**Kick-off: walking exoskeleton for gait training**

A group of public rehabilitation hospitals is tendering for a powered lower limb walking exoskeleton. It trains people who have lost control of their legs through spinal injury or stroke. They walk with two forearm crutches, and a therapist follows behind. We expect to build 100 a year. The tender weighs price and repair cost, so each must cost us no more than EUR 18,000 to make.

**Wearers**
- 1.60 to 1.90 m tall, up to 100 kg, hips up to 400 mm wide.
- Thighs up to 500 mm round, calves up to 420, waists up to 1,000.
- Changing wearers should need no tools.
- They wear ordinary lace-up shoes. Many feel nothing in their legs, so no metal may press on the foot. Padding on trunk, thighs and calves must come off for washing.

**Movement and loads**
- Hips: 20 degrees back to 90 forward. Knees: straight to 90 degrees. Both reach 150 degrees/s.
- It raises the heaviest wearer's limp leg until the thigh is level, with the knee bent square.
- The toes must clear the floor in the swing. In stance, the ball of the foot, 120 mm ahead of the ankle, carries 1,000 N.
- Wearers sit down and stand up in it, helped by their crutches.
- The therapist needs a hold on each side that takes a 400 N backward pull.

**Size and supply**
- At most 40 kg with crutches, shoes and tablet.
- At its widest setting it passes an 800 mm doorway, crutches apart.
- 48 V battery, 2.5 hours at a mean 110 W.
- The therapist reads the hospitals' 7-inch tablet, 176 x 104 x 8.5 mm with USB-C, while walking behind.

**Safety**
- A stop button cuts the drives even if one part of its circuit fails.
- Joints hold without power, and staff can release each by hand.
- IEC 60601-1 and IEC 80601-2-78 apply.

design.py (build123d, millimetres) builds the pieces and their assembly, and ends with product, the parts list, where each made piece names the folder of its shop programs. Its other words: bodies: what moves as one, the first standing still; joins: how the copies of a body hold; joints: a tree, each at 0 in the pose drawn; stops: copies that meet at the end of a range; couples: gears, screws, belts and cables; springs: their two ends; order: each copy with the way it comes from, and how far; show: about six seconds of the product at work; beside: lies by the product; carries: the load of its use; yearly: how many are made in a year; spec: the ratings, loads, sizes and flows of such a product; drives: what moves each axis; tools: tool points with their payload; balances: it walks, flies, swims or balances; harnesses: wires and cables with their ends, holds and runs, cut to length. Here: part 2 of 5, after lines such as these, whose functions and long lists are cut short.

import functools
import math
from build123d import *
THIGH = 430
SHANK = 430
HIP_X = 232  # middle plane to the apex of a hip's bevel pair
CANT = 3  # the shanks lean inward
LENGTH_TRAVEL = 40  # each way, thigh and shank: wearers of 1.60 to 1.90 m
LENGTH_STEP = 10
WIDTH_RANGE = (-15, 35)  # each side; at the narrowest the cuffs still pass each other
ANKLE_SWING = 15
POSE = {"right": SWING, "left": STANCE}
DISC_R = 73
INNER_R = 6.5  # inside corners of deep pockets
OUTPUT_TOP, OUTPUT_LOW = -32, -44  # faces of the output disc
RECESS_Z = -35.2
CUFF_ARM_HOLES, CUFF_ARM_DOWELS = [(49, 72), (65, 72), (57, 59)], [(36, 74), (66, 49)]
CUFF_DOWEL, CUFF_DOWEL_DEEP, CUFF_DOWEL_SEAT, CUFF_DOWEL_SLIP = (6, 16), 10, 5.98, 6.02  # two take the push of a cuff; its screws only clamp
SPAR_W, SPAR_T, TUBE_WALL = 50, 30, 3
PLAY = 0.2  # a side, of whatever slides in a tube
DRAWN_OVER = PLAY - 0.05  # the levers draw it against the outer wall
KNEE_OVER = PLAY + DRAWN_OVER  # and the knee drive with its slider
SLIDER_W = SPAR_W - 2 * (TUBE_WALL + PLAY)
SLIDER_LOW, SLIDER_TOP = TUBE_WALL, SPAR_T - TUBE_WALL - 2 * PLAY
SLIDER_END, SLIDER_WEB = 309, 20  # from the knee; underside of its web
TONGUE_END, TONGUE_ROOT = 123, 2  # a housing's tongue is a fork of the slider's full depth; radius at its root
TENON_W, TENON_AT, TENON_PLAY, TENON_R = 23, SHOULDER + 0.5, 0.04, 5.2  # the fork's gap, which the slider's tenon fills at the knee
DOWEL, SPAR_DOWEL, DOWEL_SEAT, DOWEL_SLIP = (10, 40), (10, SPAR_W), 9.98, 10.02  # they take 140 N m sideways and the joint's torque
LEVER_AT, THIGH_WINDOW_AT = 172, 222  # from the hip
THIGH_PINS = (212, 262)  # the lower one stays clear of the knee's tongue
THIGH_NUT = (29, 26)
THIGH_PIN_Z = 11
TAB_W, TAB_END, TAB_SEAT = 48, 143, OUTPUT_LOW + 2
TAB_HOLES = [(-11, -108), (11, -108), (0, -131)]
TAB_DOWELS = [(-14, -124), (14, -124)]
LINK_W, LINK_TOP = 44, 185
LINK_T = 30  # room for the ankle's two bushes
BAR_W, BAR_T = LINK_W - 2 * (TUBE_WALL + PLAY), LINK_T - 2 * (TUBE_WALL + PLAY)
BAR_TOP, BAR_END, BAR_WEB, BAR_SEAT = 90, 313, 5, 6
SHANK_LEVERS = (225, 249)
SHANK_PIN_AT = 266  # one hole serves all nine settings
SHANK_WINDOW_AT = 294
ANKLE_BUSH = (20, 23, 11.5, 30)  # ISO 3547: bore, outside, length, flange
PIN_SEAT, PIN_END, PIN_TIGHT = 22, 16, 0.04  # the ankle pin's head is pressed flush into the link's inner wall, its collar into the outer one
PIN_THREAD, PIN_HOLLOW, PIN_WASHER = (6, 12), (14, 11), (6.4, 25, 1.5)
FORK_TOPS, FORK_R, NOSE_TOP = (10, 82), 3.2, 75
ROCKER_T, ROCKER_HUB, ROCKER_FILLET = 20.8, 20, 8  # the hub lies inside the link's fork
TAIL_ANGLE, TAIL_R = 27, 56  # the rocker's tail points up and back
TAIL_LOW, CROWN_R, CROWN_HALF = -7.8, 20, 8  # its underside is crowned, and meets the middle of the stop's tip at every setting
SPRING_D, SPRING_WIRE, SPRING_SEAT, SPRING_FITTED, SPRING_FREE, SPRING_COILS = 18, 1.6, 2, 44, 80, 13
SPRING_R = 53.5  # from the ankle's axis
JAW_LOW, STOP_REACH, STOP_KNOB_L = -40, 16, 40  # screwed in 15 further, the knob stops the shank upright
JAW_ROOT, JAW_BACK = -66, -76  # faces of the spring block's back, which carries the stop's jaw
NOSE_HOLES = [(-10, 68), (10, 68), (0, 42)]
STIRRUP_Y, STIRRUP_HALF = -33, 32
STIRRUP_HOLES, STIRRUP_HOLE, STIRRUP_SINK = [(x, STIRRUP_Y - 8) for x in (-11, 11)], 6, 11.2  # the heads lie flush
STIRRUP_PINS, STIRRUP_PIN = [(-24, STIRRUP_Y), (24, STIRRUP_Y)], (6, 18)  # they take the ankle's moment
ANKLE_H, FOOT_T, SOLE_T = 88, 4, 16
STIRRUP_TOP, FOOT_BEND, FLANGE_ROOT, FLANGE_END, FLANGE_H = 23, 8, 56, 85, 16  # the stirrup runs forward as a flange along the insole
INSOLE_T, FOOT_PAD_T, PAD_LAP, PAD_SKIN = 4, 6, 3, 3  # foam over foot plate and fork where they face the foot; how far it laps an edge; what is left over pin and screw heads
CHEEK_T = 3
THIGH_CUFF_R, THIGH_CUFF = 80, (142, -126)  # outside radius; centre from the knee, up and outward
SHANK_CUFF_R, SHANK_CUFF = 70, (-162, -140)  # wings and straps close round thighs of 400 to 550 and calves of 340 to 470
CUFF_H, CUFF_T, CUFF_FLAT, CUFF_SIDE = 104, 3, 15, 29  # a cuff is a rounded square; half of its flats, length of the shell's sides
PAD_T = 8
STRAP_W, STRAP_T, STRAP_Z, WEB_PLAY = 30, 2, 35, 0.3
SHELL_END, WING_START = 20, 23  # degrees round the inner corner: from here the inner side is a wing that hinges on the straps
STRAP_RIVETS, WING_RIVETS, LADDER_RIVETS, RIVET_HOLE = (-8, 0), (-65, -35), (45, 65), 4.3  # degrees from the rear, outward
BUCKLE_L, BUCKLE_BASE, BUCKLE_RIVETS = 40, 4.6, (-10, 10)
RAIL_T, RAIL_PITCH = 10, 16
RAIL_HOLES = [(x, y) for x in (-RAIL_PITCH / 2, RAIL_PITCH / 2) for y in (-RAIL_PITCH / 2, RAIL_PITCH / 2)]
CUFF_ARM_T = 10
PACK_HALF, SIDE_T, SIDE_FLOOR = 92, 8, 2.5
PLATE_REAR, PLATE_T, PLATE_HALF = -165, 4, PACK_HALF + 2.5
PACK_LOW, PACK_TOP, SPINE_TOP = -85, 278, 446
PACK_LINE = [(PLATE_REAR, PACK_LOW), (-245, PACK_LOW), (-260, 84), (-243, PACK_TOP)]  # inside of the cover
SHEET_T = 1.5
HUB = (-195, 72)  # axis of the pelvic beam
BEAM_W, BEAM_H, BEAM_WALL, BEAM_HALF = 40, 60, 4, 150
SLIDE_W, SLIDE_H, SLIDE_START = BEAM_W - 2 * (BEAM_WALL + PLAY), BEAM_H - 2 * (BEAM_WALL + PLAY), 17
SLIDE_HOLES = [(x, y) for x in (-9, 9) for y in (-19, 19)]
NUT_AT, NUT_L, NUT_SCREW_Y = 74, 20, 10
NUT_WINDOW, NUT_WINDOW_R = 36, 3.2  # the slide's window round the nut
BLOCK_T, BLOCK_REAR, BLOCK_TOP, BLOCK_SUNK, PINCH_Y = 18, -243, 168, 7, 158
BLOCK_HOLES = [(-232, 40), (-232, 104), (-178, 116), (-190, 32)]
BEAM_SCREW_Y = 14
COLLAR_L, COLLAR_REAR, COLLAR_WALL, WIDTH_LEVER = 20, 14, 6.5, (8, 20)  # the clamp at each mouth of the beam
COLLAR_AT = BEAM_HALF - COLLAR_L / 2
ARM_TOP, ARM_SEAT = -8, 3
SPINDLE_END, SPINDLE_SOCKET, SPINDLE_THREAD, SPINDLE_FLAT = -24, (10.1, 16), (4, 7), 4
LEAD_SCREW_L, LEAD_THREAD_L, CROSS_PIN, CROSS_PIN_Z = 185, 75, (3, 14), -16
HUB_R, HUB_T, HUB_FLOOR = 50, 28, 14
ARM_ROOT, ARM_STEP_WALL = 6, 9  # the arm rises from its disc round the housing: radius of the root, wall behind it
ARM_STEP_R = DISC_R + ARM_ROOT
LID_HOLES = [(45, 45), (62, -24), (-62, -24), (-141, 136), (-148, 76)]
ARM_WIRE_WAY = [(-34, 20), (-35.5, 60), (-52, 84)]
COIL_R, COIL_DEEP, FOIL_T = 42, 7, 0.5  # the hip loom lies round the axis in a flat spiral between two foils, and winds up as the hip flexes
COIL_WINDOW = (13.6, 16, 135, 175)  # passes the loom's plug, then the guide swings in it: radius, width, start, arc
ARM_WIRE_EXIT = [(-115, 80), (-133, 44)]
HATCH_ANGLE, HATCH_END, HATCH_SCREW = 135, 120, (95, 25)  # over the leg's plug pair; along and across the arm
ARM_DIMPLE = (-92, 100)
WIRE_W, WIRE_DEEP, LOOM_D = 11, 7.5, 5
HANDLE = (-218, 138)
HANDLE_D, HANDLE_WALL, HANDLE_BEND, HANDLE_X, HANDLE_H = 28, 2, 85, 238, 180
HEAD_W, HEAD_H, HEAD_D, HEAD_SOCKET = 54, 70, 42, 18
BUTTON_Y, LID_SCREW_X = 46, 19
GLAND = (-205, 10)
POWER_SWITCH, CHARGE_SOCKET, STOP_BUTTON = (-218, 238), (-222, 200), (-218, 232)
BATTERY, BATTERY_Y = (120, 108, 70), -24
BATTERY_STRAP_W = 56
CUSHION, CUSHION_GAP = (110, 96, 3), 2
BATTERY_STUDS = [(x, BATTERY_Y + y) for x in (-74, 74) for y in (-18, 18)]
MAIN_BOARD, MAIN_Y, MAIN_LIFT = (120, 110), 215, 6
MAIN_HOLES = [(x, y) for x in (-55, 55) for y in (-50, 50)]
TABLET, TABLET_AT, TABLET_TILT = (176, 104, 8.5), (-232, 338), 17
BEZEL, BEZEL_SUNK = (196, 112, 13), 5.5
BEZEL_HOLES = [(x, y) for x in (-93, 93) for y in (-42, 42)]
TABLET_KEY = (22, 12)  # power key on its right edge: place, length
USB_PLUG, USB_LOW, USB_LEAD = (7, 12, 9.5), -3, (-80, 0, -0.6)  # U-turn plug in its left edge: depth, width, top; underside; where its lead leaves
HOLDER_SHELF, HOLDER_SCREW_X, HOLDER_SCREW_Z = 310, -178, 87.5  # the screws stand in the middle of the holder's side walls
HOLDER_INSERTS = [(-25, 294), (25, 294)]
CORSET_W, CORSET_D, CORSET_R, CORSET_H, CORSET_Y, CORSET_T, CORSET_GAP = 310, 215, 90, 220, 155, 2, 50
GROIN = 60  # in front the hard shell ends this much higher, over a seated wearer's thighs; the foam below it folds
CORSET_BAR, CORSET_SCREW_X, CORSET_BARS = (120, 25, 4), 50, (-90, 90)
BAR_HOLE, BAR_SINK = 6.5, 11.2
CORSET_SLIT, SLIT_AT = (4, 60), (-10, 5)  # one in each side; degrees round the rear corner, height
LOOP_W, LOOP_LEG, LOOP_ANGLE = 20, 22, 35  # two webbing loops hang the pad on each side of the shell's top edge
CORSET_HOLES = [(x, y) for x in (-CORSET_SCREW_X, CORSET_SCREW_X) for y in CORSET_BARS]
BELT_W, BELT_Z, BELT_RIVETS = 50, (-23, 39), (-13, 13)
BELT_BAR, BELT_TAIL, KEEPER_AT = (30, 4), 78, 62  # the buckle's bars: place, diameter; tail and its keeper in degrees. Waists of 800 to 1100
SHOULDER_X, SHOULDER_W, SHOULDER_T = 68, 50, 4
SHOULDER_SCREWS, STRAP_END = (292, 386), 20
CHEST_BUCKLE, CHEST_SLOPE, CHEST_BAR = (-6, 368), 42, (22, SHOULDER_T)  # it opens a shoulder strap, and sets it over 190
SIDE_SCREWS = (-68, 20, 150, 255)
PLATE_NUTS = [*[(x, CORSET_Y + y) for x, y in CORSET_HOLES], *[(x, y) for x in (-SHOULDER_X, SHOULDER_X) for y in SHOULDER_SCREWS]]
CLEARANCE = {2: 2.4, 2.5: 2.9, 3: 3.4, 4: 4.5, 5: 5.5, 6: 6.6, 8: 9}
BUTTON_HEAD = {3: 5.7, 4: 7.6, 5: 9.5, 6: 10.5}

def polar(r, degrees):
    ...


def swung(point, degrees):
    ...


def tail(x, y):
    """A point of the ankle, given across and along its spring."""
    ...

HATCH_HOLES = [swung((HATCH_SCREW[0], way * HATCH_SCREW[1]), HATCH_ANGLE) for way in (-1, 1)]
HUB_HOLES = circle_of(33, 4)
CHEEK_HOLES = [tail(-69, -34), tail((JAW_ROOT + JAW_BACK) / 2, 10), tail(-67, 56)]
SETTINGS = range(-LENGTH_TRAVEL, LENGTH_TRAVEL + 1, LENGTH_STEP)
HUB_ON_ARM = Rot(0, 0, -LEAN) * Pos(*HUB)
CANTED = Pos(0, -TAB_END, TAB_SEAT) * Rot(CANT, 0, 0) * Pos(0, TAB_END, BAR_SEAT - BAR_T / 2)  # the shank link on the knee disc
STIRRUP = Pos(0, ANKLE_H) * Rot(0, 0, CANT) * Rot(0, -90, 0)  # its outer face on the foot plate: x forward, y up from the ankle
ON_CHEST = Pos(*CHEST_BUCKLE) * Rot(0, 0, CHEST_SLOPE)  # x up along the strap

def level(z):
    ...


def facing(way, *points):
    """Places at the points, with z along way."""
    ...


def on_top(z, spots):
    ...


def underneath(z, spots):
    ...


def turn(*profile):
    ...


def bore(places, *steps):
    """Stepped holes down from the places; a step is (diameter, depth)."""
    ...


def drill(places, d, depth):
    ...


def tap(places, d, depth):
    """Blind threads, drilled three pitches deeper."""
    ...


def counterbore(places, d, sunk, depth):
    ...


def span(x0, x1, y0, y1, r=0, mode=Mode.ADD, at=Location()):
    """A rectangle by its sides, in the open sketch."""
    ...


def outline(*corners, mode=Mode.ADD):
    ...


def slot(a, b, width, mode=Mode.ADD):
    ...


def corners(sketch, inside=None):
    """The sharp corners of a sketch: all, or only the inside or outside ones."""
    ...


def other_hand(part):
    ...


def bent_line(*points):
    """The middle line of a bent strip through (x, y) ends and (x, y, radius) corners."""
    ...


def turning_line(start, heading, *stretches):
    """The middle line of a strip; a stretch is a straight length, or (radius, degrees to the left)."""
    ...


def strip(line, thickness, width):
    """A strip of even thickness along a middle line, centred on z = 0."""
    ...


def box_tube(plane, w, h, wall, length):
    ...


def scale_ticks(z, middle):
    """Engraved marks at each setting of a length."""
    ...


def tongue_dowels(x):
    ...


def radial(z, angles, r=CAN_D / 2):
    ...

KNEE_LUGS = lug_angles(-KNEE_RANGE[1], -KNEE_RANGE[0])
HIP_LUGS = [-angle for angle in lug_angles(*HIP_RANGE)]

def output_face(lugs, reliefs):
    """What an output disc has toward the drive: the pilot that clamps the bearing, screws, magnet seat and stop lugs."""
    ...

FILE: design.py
def make_thigh_slider():
    """From the knee housing up into the spar."""
    lever = THIGH - LEVER_AT
    rib = lever - LENGTH_TRAVEL - THIGH_NUT[1] / 2 - 2
    settings = sorted({THIGH - y + step for y in THIGH_PINS for step in SETTINGS})
    with BuildPart() as slider:
        with BuildSketch(level(SLIDER_LOW)) as plan:
            span(-SLIDER_W / 2, SLIDER_W / 2, TONGUE_END + PLAY, THIGH - LENGTH_TRAVEL - TONGUE_END - 1, 1)
            span(TENON_PLAY - TENON_W / 2, TENON_W / 2 - TENON_PLAY, TENON_AT + PLAY, lever, INNER_R + 0.3)  # tenon
            span(1 - TENON_W / 2, TENON_W / 2 - 1, lever, SLIDER_END, INNER_R)  # its end runs into the hip's fork at the shortest setting
            fillet(corners(plan, inside=True), TENON_R)
        extrude(amount=SLIDER_TOP - SLIDER_LOW)
        with BuildSketch(level(SLIDER_WEB)):  # channel for the clamp nut; pushed right in, its rib brings the nut under the lever
            span(-15, 15, TONGUE_END + 15, rib - LENGTH_STEP, INNER_R)
            span(-15, 15, rib, SLIDER_END + 20, INNER_R)
        extrude(amount=-SLIDER_WEB, mode=Mode.SUBTRACT)
        with BuildSketch(level(SLIDER_WEB)):  # its ends stop the travel
            slot((0, lever - LENGTH_TRAVEL + 0.2), (0, lever + LENGTH_TRAVEL - 0.2), 8.4)
        extrude(amount=SPAR_T, mode=Mode.SUBTRACT)
        drill(tongue_dowels(SLIDER_W / 2), DOWEL_SLIP, SLIDER_W)
        drill(facing((1, 0, 0), *[(SLIDER_W / 2, y, THIGH_PIN_Z - KNEE_OVER) for y in settings]), 6.2, SLIDER_W)
        scale_ticks(SLIDER_TOP, THIGH - THIGH_WINDOW_AT)
    return slider.part


def clamp_nut(width, length, d, spots):
    with BuildPart() as nut:
        with BuildSketch():
            RectangleRounded(width, length, 3)
        extrude(amount=-8)
        drill(on_top(0, spots), d, 8)
    return nut.part


def make_thigh_clamp_nut():
    return clamp_nut(*THIGH_NUT, 8, [(0, 0)])


def make_shank_clamp_nut():
    half = (SHANK_LEVERS[1] - SHANK_LEVERS[0]) / 2
    return clamp_nut(23, 2 * half + 20, 6, [(0, -half), (0, half)])


def make_cover_guard():
    """The raised pad at the top of the knee cover."""
    with BuildPart() as guard:
        with BuildSketch():
            RectangleRounded(42, 48, 5)
        extrude(amount=3)
        chamfer(guard.edges().group_by(Axis.Z)[-1], 1.5)
    return guard.part


# ======== Shank and foot

@functools.cache
def make_knee_disc_right():
    with BuildPart() as disc:
        with BuildSketch(level(OUTPUT_LOW)) as plan:
            Circle(DISC_R)
            span(-TAB_W / 2, TAB_W / 2, -TAB_END, 0, 5)
            fillet(corners(plan, inside=True), 12)
        extrude(amount=OUTPUT_TOP - OUTPUT_LOW)
        output_face(KNEE_LUGS, (0, 45, 135, 180, 315))
        with BuildSketch(level(OUTPUT_LOW)):  # the shank bar lies in a channel, whose sides take the knee's torque
            span(-BAR_W / 2 - 0.05, BAR_W / 2 + 0.05, -TAB_END - 10, 5 - BAR_TOP, INNER_R)
        extrude(amount=TAB_SEAT - OUTPUT_LOW, mode=Mode.SUBTRACT)
        drill(on_top(OUTPUT_TOP, TAB_HOLES), CLEARANCE[6], OUTPUT_TOP - OUTPUT_LOW)
        drill(on_top(OUTPUT_TOP, TAB_DOWELS), CUFF_DOWEL_SEAT, OUTPUT_TOP - OUTPUT_LOW)
    return disc.part


def make_knee_disc_left():
    return other_hand(make_knee_disc_right())


def make_knee_cap():
    """Covers the screws on the side toward the wearer's knee."""
    with BuildPart() as cap:
        with BuildSketch():
            Circle(DISC_R - 1)
            Circle(5, mode=Mode.SUBTRACT)
        extrude(amount=1)
    return cap.part


def make_shank_bar():
    face, seat = BAR_T / 2, CANTED.inverse() * Pos(0, 0, TAB_SEAT)
    with BuildPart() as bar:
        with BuildSketch(level(-face)):
            span(-BAR_W / 2, BAR_W / 2, -BAR_END, -BAR_TOP, 3)
        extrude(amount=BAR_T)
        with BuildSketch(Plane(seat)):  # the sloping seat that leans the shank inward
            span(-BAR_W, BAR_W, -TAB_END - PLAY, 0)
        extrude(amount=2 * BAR_SEAT, mode=Mode.SUBTRACT)
        drill([seat * p for p in on_top(0, TAB_HOLES)], 6, BAR_T + 2)
        with BuildSketch(level(face - BAR_WEB)):  # channel for the clamp nut; pushed right in, its end brings the nut under the levers
            span(-12, 12, -BAR_END - 20, LENGTH_TRAVEL + 12 - SHANK_LEVERS[0], INNER_R)
        extrude(amount=-BAR_T, mode=Mode.SUBTRACT)
        with BuildSketch(level(face)):  # its ends stop the travel
            slot((0, -SHANK_LEVERS[0] + LENGTH_TRAVEL - 0.2), (0, -SHANK_LEVERS[1] - LENGTH_TRAVEL + 0.2), 6.4)
        extrude(amount=-BAR_WEB, mode=Mode.SUBTRACT)
        drill(facing((1, 0, 0), *[(BAR_W / 2, step - SHANK_PIN_AT, -DRAWN_OVER) for step in SETTINGS]), 6.2, BAR_W)
        scale_ticks(face, -LINK_TOP)  # read at the tube's top edge
    return bar.part


def make_shank_link():
    """The tube whose rounded end is the ankle's fork; origin on the ankle axis. It is the same from both sides."""
    with BuildPart() as link:
        box_tube(Plane.XZ.offset(LINK_TOP - SHANK), LINK_W, LINK_T, TUBE_WALL, SHANK - LINK_TOP + LINK_W / 2)
        with BuildSketch():
            span(-LINK_W, LINK_W, -LINK_W, 0)
            Circle(LINK_W / 2, mode=Mode.SUBTRACT)
            span(-3.5, 3.5, SHANK - SHANK_WINDOW_AT - 16, SHANK - SHANK_WINDOW_AT + 16, 3.2)  # window that shows the bar's end
        extrude(amount=LINK_T, both=True, mode=Mode.SUBTRACT)
        for way, top in zip((1, -1), FORK_TOPS):  # front and rear walls are opened for rocker and spring block
            with BuildSketch(Plane.YZ):
                span(-LINK_W, top, TUBE_WALL - LINK_T / 2, LINK_T / 2 - TUBE_WALL, FORK_R)
            extrude(amount=way * LINK_W, mode=Mode.SUBTRACT)
        drill(on_top(LINK_T / 2, [(0, 0)]), PIN_SEAT, LINK_T)
        drill(on_top(LINK_T / 2, NOSE_HOLES), CLEARANCE[5], LINK_T)
        drill(on_top(LINK_T / 2, [(0, SHANK - y) for y in SHANK_LEVERS]), 6.2, LINK_T)
        drill(facing((1, 0, 0), (LINK_W / 2, SHANK - SHANK_PIN_AT, 0)), 6.2, LINK_W)
    return link.part


def make_ankle_rocker():
    """Carries the foot plate; the spring presses on its tail and lifts the toes."""
    with BuildPart() as rocker:
        with BuildSketch() as plan:
            Circle(ROCKER_HUB)
            half = [(ROCKER_HUB - 1, 0), (ROCKER_HUB - 1, -17), (STIRRUP_HALF, STIRRUP_Y + 7), (STIRRUP_HALF, STIRRUP_Y - 8), (17, STIRRUP_Y - 15)]
            outline(*half, *[(-x, y) for x, y in half[::-1]])
            with BuildLine():
                crown = RadiusArc(tail(-TAIL_R - CROWN_HALF, -7), tail(-TAIL_R + CROWN_HALF, TAIL_LOW), -CROWN_R)
                Polyline(crown @ 1, tail(0, TAIL_LOW), tail(0, 6), tail(-TAIL_R - CROWN_HALF, 6), crown @ 0)
            make_face()
            fillet(corners(plan, inside=True), ROCKER_FILLET)
            fillet(corners(plan, inside=False), 2)
        extrude(amount=ROCKER_T / 2, both=True)
        drill(on_top(ROCKER_T / 2, [(0, 0)]), ANKLE_BUSH[1], ROCKER_T)
        drill(on_top(ROCKER_T / 2, STIRRUP_HOLES), 5, ROCKER_T)
        drill(on_top(ROCKER_T / 2, STIRRUP_PINS), STIRRUP_PIN[0], ROCKER_T)
        drill(facing((*tail(0, 1), 0), (*tail(-SPRING_R, 6), 0)), SPRING_D + 0.5, 6 - SPRING_SEAT)
    return rocker.part


BLOCK_BACK = [tail(-46, JAW_LOW), tail(JAW_BACK, JAW_LOW), tail(JAW_BACK, 62), (-LINK_W / 2 - 0.3, 110)]


def make_spring_block():
    with BuildPart() as block:
        with BuildSketch() as plan:
            stop = [swung(tail(x, 6), -ANKLE_SWING) for x in (-36, -43)]  # the tail lands here when the toes are down
            seat = SPRING_SEAT + SPRING_FITTED
            outline(*BLOCK_BACK, (-LINK_W / 2 - 0.3, NOSE_TOP), (17, NOSE_TOP), (17, 60), (7, 34), (-10, 34), *stop, tail(-41, seat), tail(JAW_ROOT, seat), tail(JAW_ROOT, -27), tail(-46, -27))
            fillet(corners(plan, inside=True), 3.2)
            fillet(corners(plan, inside=False), 1.5)
        extrude(amount=BAR_T / 2, both=True)
        drill(on_top(BAR_T / 2, NOSE_HOLES), 5, BAR_T)
        tap(on_top(BAR_T / 2, CHEEK_HOLES) + underneath(-BAR_T / 2, CHEEK_HOLES), 3, 6)
        drill(facing((*tail(0, -1), 0), (*tail(-TAIL_R, JAW_LOW), 0)), 8, 14)
    return block.part


def make_spring_cheek():
    with BuildPart() as cheek:
        with BuildSketch() as plan:
            outline(*BLOCK_BACK, (-LINK_W / 2 - 0.3, 4))
            fillet(corners(plan), 1.5)
            with Locations(*CHEEK_HOLES):
                Circle(CLEARANCE[3] / 2, mode=Mode.SUBTRACT)
        extrude(amount=CHEEK_T / 2, both=True)
    return cheek.part


def spring_ends():
    return Vector(swung(tail(-SPRING_R, SPRING_SEAT), POSE["left"][2])), Vector(tail(-SPRING_R, SPRING_SEAT + SPRING_FITTED))


SPRING_DRAWN = round(math.dist(*map(tuple, spring_ends())) - 0.9, 1)


def make_ankle_spring():
    return make_ring(SPRING_D - 2 * SPRING_WIRE, SPRING_D, 0, SPRING_DRAWN)


def ankle_pin_profile():
    head, r, end, half = (PIN_SEAT + PIN_TIGHT) / 2, ANKLE_BUSH[0] / 2 - 0.02, (PIN_END + PIN_TIGHT) / 2, LINK_T / 2
    inside, tip = half - TUBE_WALL, half - 0.2
    return [(0, -half), (head - 0.3, -half), (head, 0.3 - half), (head, -inside - 0.3), (head - 0.3, -inside), (r, -inside),
            (r, inside - 0.3), (r - 0.3, inside), (end, inside), (end, tip - 0.3), (end - 0.3, tip), (0, tip)]


def make_ankle_pin():
    with BuildPart() as pin:
        turn(*ankle_pin_profile())
        tap(on_top(ankle_pin_profile()[-1][1], [(0, 0)]), *PIN_THREAD)
        drill(underneath(-LINK_T / 2, [(0, 0)]), *PIN_HOLLOW)
    return pin.part


def pin_collar_profile():
    inner, outer = PIN_END / 2, (PIN_SEAT + PIN_TIGHT) / 2
    return [(inner + 0.3, 0), (outer - 0.3, 0), (outer, 0.3), (outer, TUBE_WALL - 0.2), (outer - 0.2, TUBE_WALL), (inner + 0.2, TUBE_WALL), (inner, TUBE_WALL - 0.2), (inner, 0.3)]


def make_pin_collar():
    with BuildPart() as collar:
        turn(*pin_collar_profile())
    return collar.part


def foot_line(hand=1):
    lean = math.tan(math.radians(CANT))
    middle = FOOT_T / 2 / math.cos(math.radians(CANT))
    heel = (hand * (middle + (ANKLE_H - FOOT_T / 2) * lean), FOOT_T / 2, FOOT_BEND + FOOT_T / 2)
    return bent_line((hand * (middle + STIRRUP_TOP * lean), ANKLE_H - STIRRUP_TOP), heel, (hand * 95, FOOT_T / 2))


def stirrup_pin_holes():
    return [STIRRUP * p for p in on_top(0, STIRRUP_PINS)]


def stirrup_screw_holes():
    return [STIRRUP * p for p in underneath(-FOOT_T, STIRRUP_HOLES)]


def foot_plan():
    """The foot plate from above: x forward, y inward."""
    with BuildSketch() as plan:
        outline((-STIRRUP_HALF, -20), (-STIRRUP_HALF, 23), (-50, 23), (-63, 36), (-63, 54), (-48, 70), (30, 76), (100, 90), (150, 88), (170, 58), (142, 23), (FLANGE_END, 23), (FLANGE_END, -20))
        fillet(corners(plan, inside=True), 6)
        fillet(corners(plan, inside=False), 15)
    return plan.sketch


@functools.cache
def make_foot_plate_right():
    """Insole and stirrup in one, of spring temper: x inward, y up, z forward. The insole is."""
    with BuildPart() as plate:
        strip(foot_line(), FOOT_T, 400)
        with BuildSketch(Plane.ZX):
            add(foot_plan())
        extrude(amount=ANKLE_H, mode=Mode.INTERSECT)
        with BuildSketch(Plane(STIRRUP)) as scrap:  # the stirrup's front edge sweeps down into the flange
            outline((STIRRUP_HALF, 0), (STIRRUP_HALF, -FLANGE_ROOT), (FLANGE_END + 1, FLANGE_H - ANKLE_H), (FLANGE_END + 1, 0))
            fillet(scrap.vertices().group_by(Axis.X)[0].sort_by(Axis.Y)[0], 20)
        extrude(amount=FOOT_T + 1, both=True, mode=Mode.SUBTRACT)
        bore(stirrup_screw_holes(), (STIRRUP_SINK, 0), (STIRRUP_HOLE, (STIRRUP_SINK - STIRRUP_HOLE) / 2), (STIRRUP_HOLE, FOOT_T + 1))
        drill(stirrup_pin_holes(), STIRRUP_PIN[0], FOOT_T + 1)
    return plate.part


def make_foot_plate_left():
    return other_hand(make_foot_plate_right())


def make_insole_filler():
    """Firm rubber round the foot plate, level with it from wall to wall of the shoe."""
    with BuildPart() as filler:
        with BuildSketch():
            add(shoe_plan(0, SHOE_LEVELS[0][1], 3))
            add(offset(foot_plan(), 0.3, mode=Mode.PRIVATE), mode=Mode.SUBTRACT)
        extrude(amount=FOOT_T / 2, both=True)
    return filler.part


def make_insole():
    with BuildPart() as insole:
        with BuildSketch():
            add(shoe_plan(0, SHOE_LEVELS[0][1], 3))
            span(-STIRRUP_HALF - 1, FLANGE_END + 1, -20, 14.5, 3, Mode.SUBTRACT)
        extrude(amount=INSOLE_T / 2, both=True)
    return insole.part


def make_stirrup_pad():
    rear, front, low = -STIRRUP_HALF - PAD_LAP, FLANGE_END + PAD_LAP, FOOT_T + INSOLE_T + 1.5 - ANKLE_H
    with BuildPart() as pad:
        with BuildSketch() as plan:
            outline((rear, low), (rear, PAD_LAP - STIRRUP_TOP), (-rear, PAD_LAP - STIRRUP_TOP), (-rear, 2 * PAD_LAP - FLANGE_ROOT), (front, FLANGE_H + PAD_LAP - ANKLE_H), (front, low))
            fillet(corners(plan), 3)
            Circle(LINK_W / 2 + 0.5, mode=Mode.SUBTRACT)  # the fork's round end turns in here
        extrude(amount=FOOT_PAD_T / 2, both=True)
    return pad.part


def make_ankle_pad():
    """On the link's inner face: the ankle bone lies in its dish, and foam closes over the pin and the screw heads."""
    with BuildPart() as pad:
        with BuildSketch():
            slot((0, 0), (0, NOSE_TOP - 12), LINK_W)
        extrude(amount=FOOT_PAD_T)
        drill(on_top(FOOT_PAD_T, [(0, 0)]), PIN_SEAT + 2, FOOT_PAD_T - PAD_SKIN)
        drill(underneath(0, NOSE_HOLES), BUTTON_HEAD[5] + 0.5, FOOT_PAD_T - PAD_SKIN)
    return pad.part


# ======== Cuffs: z along the limb, y to the rear, x inward

def cuff_arm(corner_points, holes, dowels, rail_x, rail_y):
    """A flat arm with a wide end for the rail."""
    with BuildPart() as arm:
        with BuildSketch() as plan:
            outline((rail_x, rail_y + 15), (rail_x, rail_y - 15), *corner_points)
            fillet([v for v in corners(plan) if v.X > rail_x + 1], 7)
            with Locations(*holes):
                Circle(CLEARANCE[6] / 2, mode=Mode.SUBTRACT)
            with Locations(*dowels):
                Circle(CUFF_DOWEL_SLIP / 2, mode=Mode.SUBTRACT)
        extrude(amount=CUFF_ARM_T / 2, both=True)
        with BuildSketch():
            span(rail_x, rail_x + 16, rail_y - 15, rail_y + 15)
        extrude(amount=RAIL_PITCH / 2 + 6, both=True)
        tap(facing((-1, 0, 0), *[(rail_x, rail_y, z) for z in (-RAIL_PITCH / 2, RAIL_PITCH / 2)]), 5, 11.3)
    return arm.part


def make_thigh_cuff_arm():
    y = THIGH_CUFF[0]
    return cuff_arm([(-35, y - 15), (30, 71), (DISC_R, 35), (DISC_R, 86), (-22, y + 15)], CUFF_ARM_HOLES, CUFF_ARM_DOWELS, -THIGH_CUFF_R, y)


def make_shank_cuff_arm():
    y = SHANK_CUFF[0]
    return cuff_arm([(-35, y - 15), (0, -TAB_END), (TAB_W / 2, -TAB_END), (TAB_W / 2, -97), (-TAB_W / 2, -97), (-38, y + 15)], TAB_HOLES, TAB_DOWELS, -SHANK_CUFF_R, y)


def make_cuff_rail():
    """Slides sideways on the arm's two screws."""
    with BuildPart() as rail:
        with BuildSketch():
            span(-15, 15, -CUFF_FLAT, 142, 5)
            slot((0, 70), (0, 128), CLEARANCE[5], Mode.SUBTRACT)
        extrude(amount=RAIL_T)
        drill(on_top(RAIL_T, RAIL_HOLES), 5, RAIL_T)
    return rail.part


def round_cuff(r, z, angles):
    """Places on a cuff's back (angle 0) and on its rear corners."""
    return [Pos(-math.copysign(CUFF_FLAT, a) if a else 0, CUFF_FLAT) * Rot(0, 0, a) * Pos(0, r - CUFF_FLAT, z) * Rot(-90, 0, 0) for a in angles]


def buckle_rivets(y):
    """On the front of a cuff, from the inside."""
    return facing((0, 1, 0), *[(x, y, 0) for x in BUCKLE_RIVETS])


def round_ends(part, thickness, r):
    """Rounds the four corners of a strip."""
    flat_ends = [f for f in part.faces().filter_by(GeomType.PLANE) if abs(f.normal_at().Z) < 0.5 and min(e.length for e in f.edges()) < thickness + 0.01]
    fillet([e for f in flat_ends for e in f.edges() if abs(e.length - thickness) < 0.01], r)


def cuff_line(r, arc, side=0):
    """A U round the limb: the flat back, a corner each way, and straight sides."""
    corner = (r - CUFF_FLAT, -arc)
    x, y = polar(corner[0], 90 + arc)
    return turning_line((x - CUFF_FLAT, y + CUFF_FLAT - side), arc, side, corner, 2 * CUFF_FLAT, corner, side)


def shell_line(r):
    """Outer side and back: no metal stands on the limb's inner side."""
    corner = r - CUFF_T / 2 - CUFF_FLAT
    return turning_line((CUFF_T / 2 - r, CUFF_FLAT - CUFF_SIDE), 90, CUFF_SIDE, (corner, -90), 2 * CUFF_FLAT, (corner, -SHELL_END))


def cuff_shell(r):
    with BuildPart() as shell:
        strip(shell_line(r), CUFF_T, CUFF_H)
        round_ends(shell, CUFF_T, 7)
        for z in (-STRAP_Z, STRAP_Z):
            drill(round_cuff(r, z, STRAP_RIVETS + LADDER_RIVETS), RIVET_HOLE, CUFF_T + 1)
        drill(facing((0, 1, 0), *[(x, r, z) for x, z in RAIL_HOLES]), CLEARANCE[5], CUFF_T)
    return shell.part


def wing_line(r):
    corner = r - CUFF_T / 2 - CUFF_FLAT
    x, y = polar(corner, 90 - WING_START)
    return turning_line((x + CUFF_FLAT, y + CUFF_FLAT), -WING_START, (corner, WING_START - 90), CUFF_SIDE)


def cuff_wing(r):
    """Riveted to the two straps only. It swings out 30 degrees for the thickest limb, and the straps draw it in on the thinnest."""
    with BuildPart() as wing:
        strip(wing_line(r), CUFF_T, CUFF_H)
        round_ends(wing, CUFF_T, 7)
        for z in (-STRAP_Z, STRAP_Z):
            drill(round_cuff(r, z, WING_RIVETS), RIVET_HOLE, CUFF_T + 1)
    return wing.part


def pad_line(r):
    return cuff_line(r - CUFF_T - PAD_T / 2, 90, CUFF_SIDE + 6)


def cuff_pad(r):
    with BuildPart() as pad:
        strip(pad_line(r), PAD_T, CUFF_H + 4)
    return pad.part


def strap_line(r):
    corner = (r + STRAP_T / 2 - CUFF_FLAT, -90)
    return turning_line((-CUFF_FLAT, r + STRAP_T / 2), 0, 2 * CUFF_FLAT, corner, 2 * CUFF_FLAT, corner, CUFF_FLAT + BUCKLE_L / 2)


def cuff_strap(r):
    """Webbing from the shell's back round the inner side; its end carries the ratchet."""
    with BuildPart() as strap:
        strip(strap_line(r), STRAP_T, STRAP_W)
        drill(round_cuff(r + STRAP_T, 0, STRAP_RIVETS + WING_RIVETS) + buckle_rivets(-r), RIVET_HOLE, STRAP_T + 1)
    return strap.part


def tongue_line(r):
    return cuff_line(r - PAD_T / 2, 50)


def strap_pad(r):
    with BuildPart() as pad:
        strip(tongue_line(r), PAD_T, STRAP_W + 18)
    return pad.part


def make_thigh_cuff_shell():
    return cuff_shell(THIGH_CUFF_R)


def make_shank_cuff_shell():
    return cuff_shell(SHANK_CUFF_R)


def make_thigh_cuff_wing():
    return cuff_wing(THIGH_CUFF_R)


def make_shank_cuff_wing():
    return cuff_wing(SHANK_CUFF_R)


def make_thigh_cuff_pad():
    return cuff_pad(THIGH_CUFF_R)


def make_shank_cuff_pad():
    return cuff_pad(SHANK_CUFF_R)


def make_thigh_strap():
    return cuff_strap(THIGH_CUFF_R)


def make_shank_strap():
    return cuff_strap(SHANK_CUFF_R)


def make_thigh_strap_pad():
    return strap_pad(THIGH_CUFF_R)


def make_shank_strap_pad():
    return strap_pad(SHANK_CUFF_R)


# ======== Pelvis

def arm_plan(inset=0):
    with BuildSketch() as plan:
        with BuildLine():
            top = ThreePointArc((-176, 153 - inset), (-93, 131 - 1.1 * inset), (-14, 64 - 1.5 * inset))
            low = ThreePointArc((-62, -4 + 1.6 * inset), (-108, 48 + 1.2 * inset), (-160, 66 + inset))
            Line(top @ 1, low @ 0)
            Line(low @ 1, top @ 0)
        make_face()
        Circle(DISC_R - inset)
        with Locations(HUB_ON_ARM):
            Circle(HUB_R - inset)
        fillet(corners(plan, inside=True), 12)
    return plan.sketch


@functools.cache
def make_hip_arm_right():
    """The hip's output disc and the arm up to the pelvic hub, hollow from the inner side."""
    with BuildPart() as arm:
        extrude(arm_plan().moved(Pos(0, 0, OUTPUT_LOW)), ARM_TOP - OUTPUT_LOW, dir=(0, 0, 1))
        with BuildSketch(Plane.XZ) as step:  # room for the housing
            span(0, ARM_STEP_R, OUTPUT_TOP, ARM_TOP)
            fillet(step.vertices().group_by(Axis.X)[-1].sort_by(Axis.Y)[0], ARM_ROOT)
        revolve(axis=Axis.Z, mode=Mode.SUBTRACT)
        output_face(HIP_LUGS, (90, 180, 270))
        with BuildSketch(level(OUTPUT_LOW)) as pocket:
            add(arm_plan(4))
            Circle(ARM_STEP_R + ARM_STEP_WALL, mode=Mode.SUBTRACT)
            with Locations(HUB_ON_ARM):
                Circle(HUB_R + 5, mode=Mode.SUBTRACT)
            fillet(corners(pocket, inside=False), INNER_R)
        extrude(amount=ARM_TOP - OUTPUT_LOW - 4, mode=Mode.SUBTRACT)
        with BuildSketch(level(OUTPUT_LOW)):  # cable way
            for a, b in (ARM_WIRE_WAY[:2], ARM_WIRE_WAY[1:], ARM_WIRE_EXIT):
                slot(a, b, WIRE_W)
        extrude(amount=WIRE_DEEP, mode=Mode.SUBTRACT)
        with BuildSketch(level(OUTPUT_LOW)):  # room for the loom's spiral, round the magnet post's boss
            Circle(COIL_R)
            Circle(COIL_WINDOW[0] - COIL_WINDOW[1] / 2 - 0.2, mode=Mode.SUBTRACT)
        extrude(amount=COIL_DEEP, mode=Mode.SUBTRACT)
        with BuildSketch(level(OUTPUT_LOW)):
            with BuildLine() as swing:
                CenterArc((0, 0), COIL_WINDOW[0], *COIL_WINDOW[2:])
            SlotArc(swing.edge(), COIL_WINDOW[1])
        extrude(amount=RECESS_Z - OUTPUT_LOW, mode=Mode.SUBTRACT)
        with BuildSketch(level(ARM_TOP)):  # under the hatch
            span(ARM_STEP_R + ARM_STEP_WALL + 1, HATCH_END - 5, 6 - HATCH_SCREW[1], HATCH_SCREW[1] - 6, INNER_R, at=Rot(0, 0, HATCH_ANGLE))
        extrude(amount=-4, mode=Mode.SUBTRACT)
        drill(on_top(ARM_TOP, HATCH_HOLES), 3, 4)
        drill(on_top(ARM_TOP, [ARM_DIMPLE]), 8, 2)
        with BuildSketch(level(OUTPUT_LOW)):  # seat that keys the slide
            span(-SLIDE_W / 2 - 0.05, SLIDE_W / 2 + 0.05, -SLIDE_H / 2 - 5, SLIDE_H / 2 + 5, 4.5, at=HUB_ON_ARM)
        extrude(amount=ARM_SEAT, mode=Mode.SUBTRACT)
        counterbore([HUB_ON_ARM * p for p in on_top(ARM_TOP, SLIDE_HOLES)], 6, 19, 36)
        drill([HUB_ON_ARM * Pos(0, 0, ARM_TOP)], 17, 36)
        tap([HUB_ON_ARM * p for p in on_top(ARM_TOP, HUB_HOLES)], 5, 9)
        drill([HUB_ON_ARM * p for p in on_top(ARM_TOP, [polar(36, a) for a in (33, 147, 213, 327)])], 21, 31)  # lightening
        tap(underneath(OUTPUT_LOW, LID_HOLES), 3, 5.5)
    return arm.part


def make_hip_arm_left():
    return other_hand(make_hip_arm_right())


def make_arm_lid():
    with BuildPart() as lid:
        with BuildSketch() as plan:
            add(arm_plan(1))
            span(-80, 22, -80, 80, mode=Mode.SUBTRACT, at=HUB_ON_ARM)
            fillet(corners(plan, inside=False), 3)
            with Locations(*LID_HOLES):
                Circle(CLEARANCE[3] / 2, mode=Mode.SUBTRACT)
        extrude(amount=SHEET_T / 2, both=True)
    return lid.part


def make_arm_hatch():
    with BuildPart() as hatch:
        with BuildSketch() as plan:
            add(arm_plan(3))
            span(0, HATCH_END, -60, 60, mode=Mode.INTERSECT, at=Rot(0, 0, HATCH_ANGLE))
            Circle(DISC_R + 5, mode=Mode.SUBTRACT)
            fillet(corners(plan, inside=False), 2)
            with Locations(*HATCH_HOLES):
                Circle(CLEARANCE[3] / 2, mode=Mode.SUBTRACT)
        extrude(amount=SHEET_T / 2, both=True)
    return hatch.part


def collar_screws(x, z):
    return facing((1, 0, 0), *[(x, y, z) for y in (-BEAM_SCREW_Y, BEAM_SCREW_Y)])


def beam_screws():
    """Places on the beam's rear face for the screws of the right handle block."""
    return [(-BEAM_W / 2, y, PACK_HALF + BLOCK_T / 2) for y in (-BEAM_SCREW_Y, BEAM_SCREW_Y)]


def make_pelvic_beam():
    with BuildPart() as beam:
        box_tube(level(-BEAM_HALF), BEAM_W, BEAM_H, BEAM_WALL, 2 * BEAM_HALF)
        drill(facing((-1, 0, 0), *[(-BEAM_W / 2, y, z) for y in (-NUT_SCREW_Y, NUT_SCREW_Y) for z in (-NUT_AT, NUT_AT)]), CLEARANCE[5], BEAM_WALL)
        drill(facing((-1, 0, 0), *[(x, y, way * z) for x, y, z in beam_screws() for way in (-1, 1)]), 4, BEAM_WALL)
        for z in (-COLLAR_AT, COLLAR_AT):
            drill(facing((-1, 0, 0), (-BEAM_W / 2, 0, z)), CLEARANCE[WIDTH_LEVER[0]], BEAM_WALL)
            drill(collar_screws(BEAM_W / 2, z), 4, BEAM_WALL)
    return beam.part


def make_width_collar():
    """Its lever presses the slide flat on the beam's front wall, which the collar backs."""
    front, rear, top = BEAM_W / 2 + COLLAR_WALL, -BEAM_W / 2 - 2 * PLAY - COLLAR_REAR, BEAM_H / 2 + COLLAR_WALL
    with BuildPart() as collar:
        with BuildSketch() as plan:
            half = [(front, top), (-front, top), (rear, 14)]
            outline(*half, *[(x, -y) for x, y in half[::-1]])
            fillet(corners(plan), 8)
            with Locations((-PLAY, 0)):
                RectangleRounded(BEAM_W + 2 * PLAY, BEAM_H + 2 * PLAY, BEAM_WALL + PLAY, mode=Mode.SUBTRACT)
        extrude(amount=COLLAR_L / 2, both=True)
        drill(facing((-1, 0, 0), (rear, 0, 0)), WIDTH_LEVER[0], COLLAR_REAR)
        drill(collar_screws(front, 0), CLEARANCE[4], COLLAR_WALL)
    return collar.part


def make_pelvic_slide():
    end = HIP_X + OUTPUT_LOW + ARM_SEAT
    narrow, wide = WIDTH_RANGE
    with BuildPart() as slide:
        with BuildSketch(Plane.YZ) as side:
            span(-SLIDE_H / 2, SLIDE_H / 2, SLIDE_START, end)
            chamfer(side.vertices().group_by(Axis.Y)[0], 2)
            span(-NUT_WINDOW / 2, NUT_WINDOW / 2, NUT_AT - NUT_L / 2 - wide, NUT_AT + NUT_L / 2 - narrow, NUT_WINDOW_R, Mode.SUBTRACT)  # its ends stop on the nut
        extrude(amount=SLIDE_W / 2, both=True)
        for way in (1, -1):  # room for the tips of the beam's screws
            with BuildSketch(Plane.YZ.offset(way * SLIDE_W / 2)):
                for _, y, z in beam_screws():
                    slot((y, NUT_AT), (y, z - narrow), 6.4)
            extrude(amount=-1.5 * way, mode=Mode.SUBTRACT)
        drill(on_top(end, [(0, 0)]), 18, end - NUT_AT)
        tap(on_top(end, SLIDE_HOLES), 6, 13)
    return slide.part

def make_width_nut():
    rear = BEAM_WALL - BEAM_W / 2
    with BuildPart() as nut:
        with BuildSketch():
            span(rear, 10, -14.5, 14.5, 1)
        extrude(amount=NUT_L / 2, both=True)
        drill(on_top(NUT_L / 2, [(0, 0)]), 10, NUT_L)
        tap(facing((-1, 0, 0), (rear, -NUT_SCREW_Y, 0), (rear, NUT_SCREW_Y, 0)), 5, 7.5)
    return nut.part


def spindle_profile():
    return [(0, SPINDLE_END), (7, SPINDLE_END), (7.48, SPINDLE_END + 0.5), (7.48, 1.1), (11, 1.1), (11, 4.9), (7.48, 4.9), (7.48, HUB_FLOOR), (7, HUB_FLOOR + 0.5), (5, HUB_FLOOR + 0.5), (5, 21.5), (4.5, 22), (0, 22)]


def make_width_spindle():
    with BuildPart() as spindle:
        turn(*spindle_profile())
        drill(underneath(SPINDLE_END, [(0, 0)]), *SPINDLE_SOCKET)
        drill(radial(CROSS_PIN_Z, [90], 7.5), CROSS_PIN[0], 15)
        tap(on_top(22, [(0, 0)]), *SPINDLE_THREAD)
        with BuildSketch(Plane.XZ.offset(-SPINDLE_FLAT)):  # flat for the hand wheel
            span(-6, 6, HUB_FLOOR + 0.5, 23)
        extrude(amount=-2, mode=Mode.SUBTRACT)
    return spindle.part


LEAD_SCREW_TIP = SPINDLE_END + SPINDLE_SOCKET[1] - LEAD_SCREW_L


def make_lead_screw():
    """Pinned in the spindle; its tip has an M10 thread."""
    with BuildPart() as rod:
        with BuildSketch(level(LEAD_SCREW_TIP)):
            Circle(5)
        extrude(amount=LEAD_SCREW_L)
        chamfer(rod.edges().filter_by(GeomType.CIRCLE), 1)
        drill(radial(CROSS_PIN_Z, [90], 5), CROSS_PIN[0], 10)
    return rod.part


def hub_profile():
    return [(12.5, 0), (HUB_R - 0.5, 0), (HUB_R, 0.5), (HUB_R, HUB_T - 6), (HUB_R - 6, HUB_T), (40.5, HUB_T), (40, HUB_T - 0.5), (40, HUB_FLOOR), (8.5, HUB_FLOOR), (8.5, 6.4), (8.9, 6), (12.5, 6)]


def make_pelvic_hub():
    with BuildPart() as hub:
        turn(*hub_profile())
        counterbore(on_top(HUB_FLOOR, HUB_HOLES), 5, 7.5, HUB_FLOOR)
    return hub.part


def make_hand_wheel():
    """A dish with a bar to grip, sunk in the hub."""
    low = HUB_FLOOR + 0.5
    with BuildPart() as wheel:
        turn((0, low), (39, low), (39, HUB_T), (36, HUB_T), (31, low + 6), (22, low + 3), (0, low + 3))
        with BuildSketch(level(low + 1)):
            SlotOverall(62, 16, rotation=90)
        extrude(amount=HUB_T + 2 - low)
        fillet(wheel.edges().group_by(Axis.Z)[-1], 3)
        with BuildSketch(level(low)):
            Circle(5.25)
            span(-6, 6, SPINDLE_FLAT + 0.25, 6, mode=Mode.SUBTRACT)
        extrude(amount=22.2 - low, mode=Mode.SUBTRACT)
        counterbore(on_top(HUB_T + 3, [(0, 0)]), 4, 6.5, 10)
    return wheel.part


# ======== Back unit

def make_back_plate():
    """Seen from behind; it rises between the shoulder blades."""
    with BuildPart() as plate:
        with BuildSketch() as plan:
            half = [(PLATE_HALF, PACK_LOW), (PLATE_HALF, 405), (55, SPINE_TOP)]
            outline(*half, *[(-x, y) for x, y in half[::-1]])
            fillet([v for v in corners(plan) if v.Y > 0], 20)
            fillet(corners(plan), 2)
            slot((-30, SPINE_TOP - 24), (30, SPINE_TOP - 24), 22, Mode.SUBTRACT)  # carrying grip
            for x in (-50, 50):  # lightening behind the corset
                span(x - 25, x + 25, 82, 150, 10, Mode.SUBTRACT)
            for d, spots in ((CLEARANCE[4], [(way * (PACK_HALF - SIDE_T / 2), y) for way in (-1, 1) for y in SIDE_SCREWS]), (CLEARANCE[3], HOLDER_INSERTS),
                             (4, BATTERY_STUDS), (4.2, [(x, MAIN_Y + y) for x, y in MAIN_HOLES]), (6.4, PLATE_NUTS)):
                with Locations(*spots):
                    Circle(d / 2, mode=Mode.SUBTRACT)
        extrude(amount=-PLATE_T)
    return plate.part


def cover_screws():
    """Places on the side plate's rear edge, with z outward."""
    places = []
    for a, b, shares in ((PACK_LINE[1], PACK_LINE[2], (0.12, 0.85)), (PACK_LINE[2], PACK_LINE[3], (0.18, 0.92))):
        run = Vector(b) - Vector(a)
        places += facing((-run.Y, run.X, 0), *[Vector(a) + run * share + Vector(0, 0, PACK_HALF - SIDE_T / 2) for share in shares])
    return places


def edge_threads():
    """(places, size, depth) in the side plate's edges: for back plate, tablet holder and cover."""
    middle = PACK_HALF - SIDE_T / 2
    return [(facing((1, 0, 0), *[(PLATE_REAR, y, middle) for y in SIDE_SCREWS]), 4, 7), (facing((0, 1, 0), (HOLDER_SCREW_X, PACK_TOP, HOLDER_SCREW_Z)), 3, 8), (cover_screws(), 3, 5.5)]


def side_plate(panel_holes):
    inner = PACK_HALF - SIDE_T
    with BuildPart() as side:
        with BuildSketch(level(inner)) as plan:
            outline(*PACK_LINE, (PLATE_REAR, PACK_TOP))
            fillet(plan.vertices().sort_by(Axis.X)[:2], 3)
            with Locations(HUB):
                RectangleRounded(BEAM_W + 1, BEAM_H + 1, 4.5, mode=Mode.SUBTRACT)
        extrude(amount=SIDE_T)
        with BuildSketch(level(inner)) as pockets:
            outline((-177, -77), (-233, -77), (-240, -3), (-177, -3))
            outline((-177, 126), (-243, 126), (-232, 264), (-177, 264))
            fillet(corners(pockets), INNER_R)
        extrude(amount=SIDE_T - SIDE_FLOOR, mode=Mode.SUBTRACT)
        drill(on_top(PACK_HALF, BLOCK_HOLES), 5, SIDE_T)
        for spot, d in [(GLAND, 12), (HANDLE, 14), *panel_holes]:  # the gland's is tapped M12 x 1.5
            drill(on_top(PACK_HALF, [spot]), d, SIDE_T)
        for threads in edge_threads():
            tap(*threads)
    return side.part


def make_side_plate_right():
    return side_plate([(POWER_SWITCH, 19.2), (CHARGE_SOCKET, 8)])


def make_side_plate_left():
    return other_hand(side_plate([(STOP_BUTTON, 16.2)]))


def back_cover_line():
    """Half a thickness outside the side plates' edge."""
    points = [Vector(p) for p in PACK_LINE]
    out = [Vector(0, 0, 1).cross(b - a).normalized() for a, b in zip(points, points[1:])]
    moved = [p + (a + b) * (SHEET_T / 2 / (1 + a.dot(b))) for p, a, b in zip(points, out[:1] + out, out + out[-1:])]
    return bent_line(tuple(moved[0])[:2], *[(p.X, p.Y, 2 + SHEET_T / 2) for p in moved[1:-1]], tuple(moved[-1] + (moved[-2] - moved[-1]).normalized() * 0.6)[:2])


def make_back_cover():
    with BuildPart() as cover:
        strip(back_cover_line(), SHEET_T, 2 * PACK_HALF)
        drill([Pos(0, 0, z) * p * Pos(0, 0, 2) for p in cover_screws() for z in (0, SIDE_T - 2 * PACK_HALF)], 3.8, 3)
    return cover.part


def battery_strap_line():
    x, y, r = BATTERY[0] / 2 + 1.5, CUSHION_GAP + BATTERY[2] + SHEET_T / 2, 2 + SHEET_T / 2
    return bent_line((-81, SHEET_T / 2), (-x, SHEET_T / 2, r), (-x, y, r), (x, y, r), (x, SHEET_T / 2, r), (81, SHEET_T / 2))


def make_battery_strap():
    with BuildPart() as strap:
        strip(battery_strap_line(), SHEET_T, BATTERY_STRAP_W)
        drill(facing((0, 1, 0), *[(x, SHEET_T, y - BATTERY_Y) for x, y in BATTERY_STUDS]), 5, SHEET_T)
    return strap.part


def make_cushion():
    """Foam under the battery and under the tablet, which strap and bezel squeeze by a third."""
    return make_slab(CUSHION, 6)


def make_handle_block():
    """Ties beam, side plate and handle together. It is the same from both sides."""
    with BuildPart() as block:
        with BuildSketch() as plan:
            outline((BLOCK_REAR, 24), (-168, 24), (-168, 126), (-196, BLOCK_TOP), (BLOCK_REAR, BLOCK_TOP))
            fillet(corners(plan), 10)
            with Locations((HUB[0] + PLAY, HUB[1])):  # two screws draw the beam against the rear side
                RectangleRounded(BEAM_W + 2 * PLAY, BEAM_H + 2 * PLAY, BEAM_WALL + PLAY, mode=Mode.SUBTRACT)
            with Locations(HANDLE):
                Circle(HANDLE_D / 2 + 0.1, mode=Mode.SUBTRACT)
            span(-3.2, 3.2, 0, BLOCK_TOP, mode=Mode.SUBTRACT, at=Pos(*HANDLE))  # slit of the handle's clamp
            with Locations(*BLOCK_HOLES):
                Circle(CLEARANCE[5] / 2, mode=Mode.SUBTRACT)
        extrude(amount=BLOCK_T / 2, both=True)
        counterbore(facing((-1, 0, 0), *[(BLOCK_REAR, HUB[1] + y, 0) for _, y, _ in beam_screws()]), 4, BLOCK_SUNK, 29)
        for y, length in ((HANDLE[1], 40), (PINCH_Y, 30)):  # cross screw and pinch screw
            tap(facing((-1, 0, 0), (BLOCK_REAR, y, 0)), 5, BLOCK_SUNK + length + 1.3)
            counterbore(facing((-1, 0, 0), (BLOCK_REAR, y, 0)), 5, BLOCK_SUNK, HANDLE[0] - BLOCK_REAR)
    return block.part


def make_handle():
    """From the side plate outward along z, then up."""
    out = HANDLE_X - PACK_HALF
    with BuildPart() as handle:
        with BuildLine(Plane.YZ):
            FilletPolyline((0, 0), (0, out), (HANDLE_H, out), radius=HANDLE_BEND)
        with BuildSketch():
            Circle(HANDLE_D / 2)
            Circle(HANDLE_D / 2 - HANDLE_WALL, mode=Mode.SUBTRACT)
        sweep()
        drill(facing((1, 0, 0), (HANDLE_D, 0, BLOCK_T / 2)), CLEARANCE[5], 2 * HANDLE_D)
    return handle.part


def head_face(inset, low):
    with BuildSketch() as face:
        span(inset - HEAD_W / 2, HEAD_W / 2 - inset, low, HEAD_H - inset)
        fillet(face.vertices().group_by(Axis.Y)[-1], 22 - inset)
        fillet(corners(face), 5)
    return face.sketch


def make_handle_head():
    """The therapist's button box: y up, z to the rear."""
    posts = [(-LID_SCREW_X, BUTTON_Y - 10), (LID_SCREW_X, BUTTON_Y - 10)]
    with BuildPart() as head:
        extrude(head_face(0, 0), HEAD_D / 2, both=True)
        fillet(head.edges().group_by(Axis.Z)[0], 4.5)
        fillet(head.edges().group_by(Axis.Z)[-1], 1.5)
        extrude(head_face(4.5, HEAD_SOCKET + 3).moved(Pos(0, 0, 3 - HEAD_D / 2)), HEAD_D, mode=Mode.SUBTRACT)
        with BuildSketch(level(HEAD_D / 2)):
            with Locations(*posts):
                Circle(4)
        extrude(amount=2 - HEAD_D)
        drill(on_top(HEAD_D / 2, posts), 4, 7)
        bore(facing((0, -1, 0), (0, 0, 0)), (HANDLE_D + 0.5, 0), (HANDLE_D + 0.5, HEAD_SOCKET), (22, HEAD_SOCKET), (22, HEAD_SOCKET + 5))
    return head.part


def make_button_panel():
    with BuildPart() as panel:
        with BuildSketch():
            add(head_face(2, HEAD_SOCKET))
            with Locations((0, BUTTON_Y)):
                Circle(6.1, mode=Mode.SUBTRACT)
            with Locations((-LID_SCREW_X, BUTTON_Y - 10), (LID_SCREW_X, BUTTON_Y - 10)):
                Circle(CLEARANCE[3] / 2, mode=Mode.SUBTRACT)
        extrude(amount=SHEET_T)
    return panel.part


TO_REAR = Rot(0, -90, 0)  # from the back unit's frame to one seen from behind
ON_PLATE = Pos(PLATE_REAR, 0, 0) * TO_REAR
ON_HOLDER = Pos(*TABLET_AT) * Rot(0, 0, -TABLET_TILT) * TO_REAR


def usb_room():
    span(-TABLET[0] / 2 - USB_PLUG[0] - 0.4, USB_LEAD[0] + 4, -USB_PLUG[1] / 2 - 0.4, USB_PLUG[1] / 2 + 0.4)


def make_tablet_holder():
    """The back unit's cap, which rises as a wedge behind the tablet."""
    low, high = (tuple((ON_HOLDER * Pos(0, y, -4)).position)[:2] for y in (-52, 46))
    screws = [(HOLDER_SCREW_X, HOLDER_SHELF, way * HOLDER_SCREW_Z) for way in (-1, 1)]
    with BuildPart() as holder:
        with BuildSketch() as side:
            outline((PLATE_REAR, PACK_TOP), (PACK_LINE[3][0] - SHEET_T, PACK_TOP), low, high, (-203, high[1]), (-190, HOLDER_SHELF), (PLATE_REAR, HOLDER_SHELF))
            fillet([v for v in corners(side) if -205 < v.X < -185], 6)
        extrude(amount=PACK_HALF, both=True)
        with BuildSketch():
            outline((PLATE_REAR - 3, PACK_TOP), (-240, PACK_TOP), (-240, 290), (-213, 377), (-206, 377), (-193, HOLDER_SHELF - 3), (PLATE_REAR - 3, HOLDER_SHELF - 3))
        extrude(amount=PACK_HALF - SIDE_T - 1, both=True, mode=Mode.SUBTRACT)
        with BuildSketch(Plane(ON_HOLDER)):
            RectangleRounded(*BEZEL[:2], 8)
        extrude(amount=-5)
        with BuildSketch(Plane(ON_PLATE)):
            with Locations(*HOLDER_INSERTS):
                Circle(5)
        extrude(amount=9)
        with BuildSketch(Plane(ON_PLATE)):  # room for the nuts of the side straps
            with Locations((-SHOULDER_X, PACK_TOP), (SHOULDER_X, PACK_TOP)):
                SlotCenterToCenter(2 * (SHOULDER_SCREWS[0] - PACK_TOP), 13, rotation=90)
        extrude(amount=4, mode=Mode.SUBTRACT)
        with BuildSketch(Plane(ON_HOLDER)):  # bed of the tablet's plug
            usb_room()
        extrude(amount=USB_LOW - 0.2, mode=Mode.SUBTRACT)
        with BuildSketch(Plane(ON_HOLDER)):  # and the way in for its lead
            span(USB_LEAD[0], -CUSHION[0] / 2 - 1, -8, 8, 3)
        extrude(amount=-14, mode=Mode.SUBTRACT)
        drill([ON_PLATE * p for p in underneath(0, HOLDER_INSERTS)], 4, 7)
        drill([ON_HOLDER * p for p in on_top(0, BEZEL_HOLES)], 4, 7)
        counterbore(facing((0, 1, 0), *screws), 3, HOLDER_SHELF - PACK_TOP - 9, HOLDER_SHELF - PACK_TOP)
    return holder.part


def make_tablet_bezel():
    with BuildPart() as bezel:
        with BuildSketch():
            RectangleRounded(*BEZEL[:2], 8)
        extrude(amount=BEZEL[2])
        chamfer(bezel.edges().group_by(Axis.Z)[-1], 0.8)
        with BuildSketch():
            RectangleRounded(TABLET[0] + 0.6, TABLET[1] + 0.6, 6)
            usb_room()
            with Locations((TABLET[0] / 2, TABLET_KEY[0])):  # a fingertip reaches the power key
                Trapezoid(TABLET_KEY[1] + 14, BEZEL[0] - TABLET[0], 75, rotation=90)
        extrude(amount=CUSHION_GAP + TABLET[2], mode=Mode.SUBTRACT)
        with BuildSketch():
            RectangleRounded(TABLET[0] - 8, TABLET[1] - 8, 3)
        extrude(amount=BEZEL[2], mode=Mode.SUBTRACT)
        bore(on_top(BEZEL[2], BEZEL_HOLES), (6.8, 0), (6.8, BEZEL_SUNK), (3.8, BEZEL_SUNK), (3.8, BEZEL[2]))
    return bezel.part


# ======== Harness that is worn: corset and belt with z up, y forward from the back plate; chest straps in the back unit's frame

def corset_line(inset, gap):
    x, near, far, r = CORSET_W / 2 - inset, inset, CORSET_D - inset, CORSET_R - inset
    return bent_line((-gap / 2, far), (-x, far, r), (-x, near, r), (x, near, r), (x, far, r), (gap / 2, far))


def corset_shell_line():
    return corset_line(CORSET_T / 2, CORSET_GAP)


def belt_rivets(lift, belts=BELT_Z, ways=(1, -1)):
    return [facing((way, 0, 0), (way * (CORSET_W / 2 + lift), CORSET_D / 2, belt + z))[0] for way in ways for belt in belts for z in BELT_RIVETS]


def make_corset_shell():
    low = -CORSET_H / 2
    with BuildPart() as shell:
        strip(corset_shell_line(), CORSET_T, CORSET_H)
        with BuildSketch(Plane.YZ) as groin:
            outline((0, low - 5), (0, low), (CORSET_D / 2 - 5, low), (CORSET_D / 2 + 5, low + GROIN), (CORSET_D + 5, low + GROIN), (CORSET_D + 5, low - 5))
            fillet([v for v in corners(groin) if 1 < v.X < CORSET_D], 14)
        extrude(amount=CORSET_W, both=True, mode=Mode.SUBTRACT)
        fillet(shell.edges().filter_by(Axis.Y).filter_by(lambda edge: abs(edge.center().X) < CORSET_GAP), 20)
        drill(facing((0, -1, 0), *[(x, 0, z) for x, z in CORSET_HOLES]), 6, CORSET_T)
        drill(belt_rivets(0), RIVET_HOLE, CORSET_T)
        x, y = polar(1, SLIT_AT[0])
        with BuildSketch(*[Plane((way * (CORSET_W / 2 - CORSET_R), CORSET_R, SLIT_AT[1]), (0, 0, 1), (way * x, y, 0)) for way in (-1, 1)]):
            SlotOverall(*CORSET_SLIT[::-1])
        extrude(amount=CORSET_R + 1, mode=Mode.SUBTRACT)
    return shell.part


def corset_loop_line():
    out, inside, top, r = STRAP_T / 2, -CORSET_T - PAD_T, 4 + STRAP_T / 2, 1.5 * STRAP_T
    return bent_line((out, -LOOP_LEG), (out, top, r), (inside, top, r), (inside, -LOOP_LEG))


def make_corset_loop():
    with BuildPart() as loop:
        strip(corset_loop_line(), STRAP_T, LOOP_W)
    return loop.part


def corset_bar_holes():
    return on_top(CORSET_BAR[2], [(-CORSET_SCREW_X, 0), (CORSET_SCREW_X, 0)])


def make_corset_bar():
    """Inside the shell: it spreads the pull of the hips' torque over the plastic."""
    with BuildPart() as bar:
        add(make_slab(CORSET_BAR, 6))
        bore(corset_bar_holes(), (BAR_SINK, 0), (BAR_HOLE, (BAR_SINK - BAR_HOLE) / 2), (BAR_HOLE, CORSET_BAR[2]))
    return bar.part


def corset_pad_line():
    return corset_line(CORSET_T + PAD_T / 2, 10)


def make_corset_pad():
    with BuildPart() as pad:
        strip(corset_pad_line(), PAD_T, CORSET_H + 8)
        round_ends(pad, PAD_T, 24)
    return pad.part


def belt_line():
    """From the shell's side to the buckle, round its bar and back as a tail."""
    r, fold, front = CORSET_R + STRAP_T / 2, (BELT_BAR[1] + STRAP_T) / 2, CORSET_W / 2 - CORSET_R - BELT_BAR[0]
    return turning_line(((CORSET_W + STRAP_T) / 2, CORSET_R), 90, CORSET_D - 2 * CORSET_R, (r, 90), front, (fold, -180), front, (r + 2 * fold, -BELT_TAIL))


def make_corset_belt():
    with BuildPart() as belt:
        strip(belt_line(), STRAP_T, BELT_W)
        drill(belt_rivets(STRAP_T, [0], [1]), RIVET_HOLE, STRAP_T)
    return belt.part


def on_chest(x, y=0):
    return tuple((ON_CHEST * Pos(x, y)).position)[:2]


CHEST_FOLD = (CHEST_BAR[1] + STRAP_T) / 2
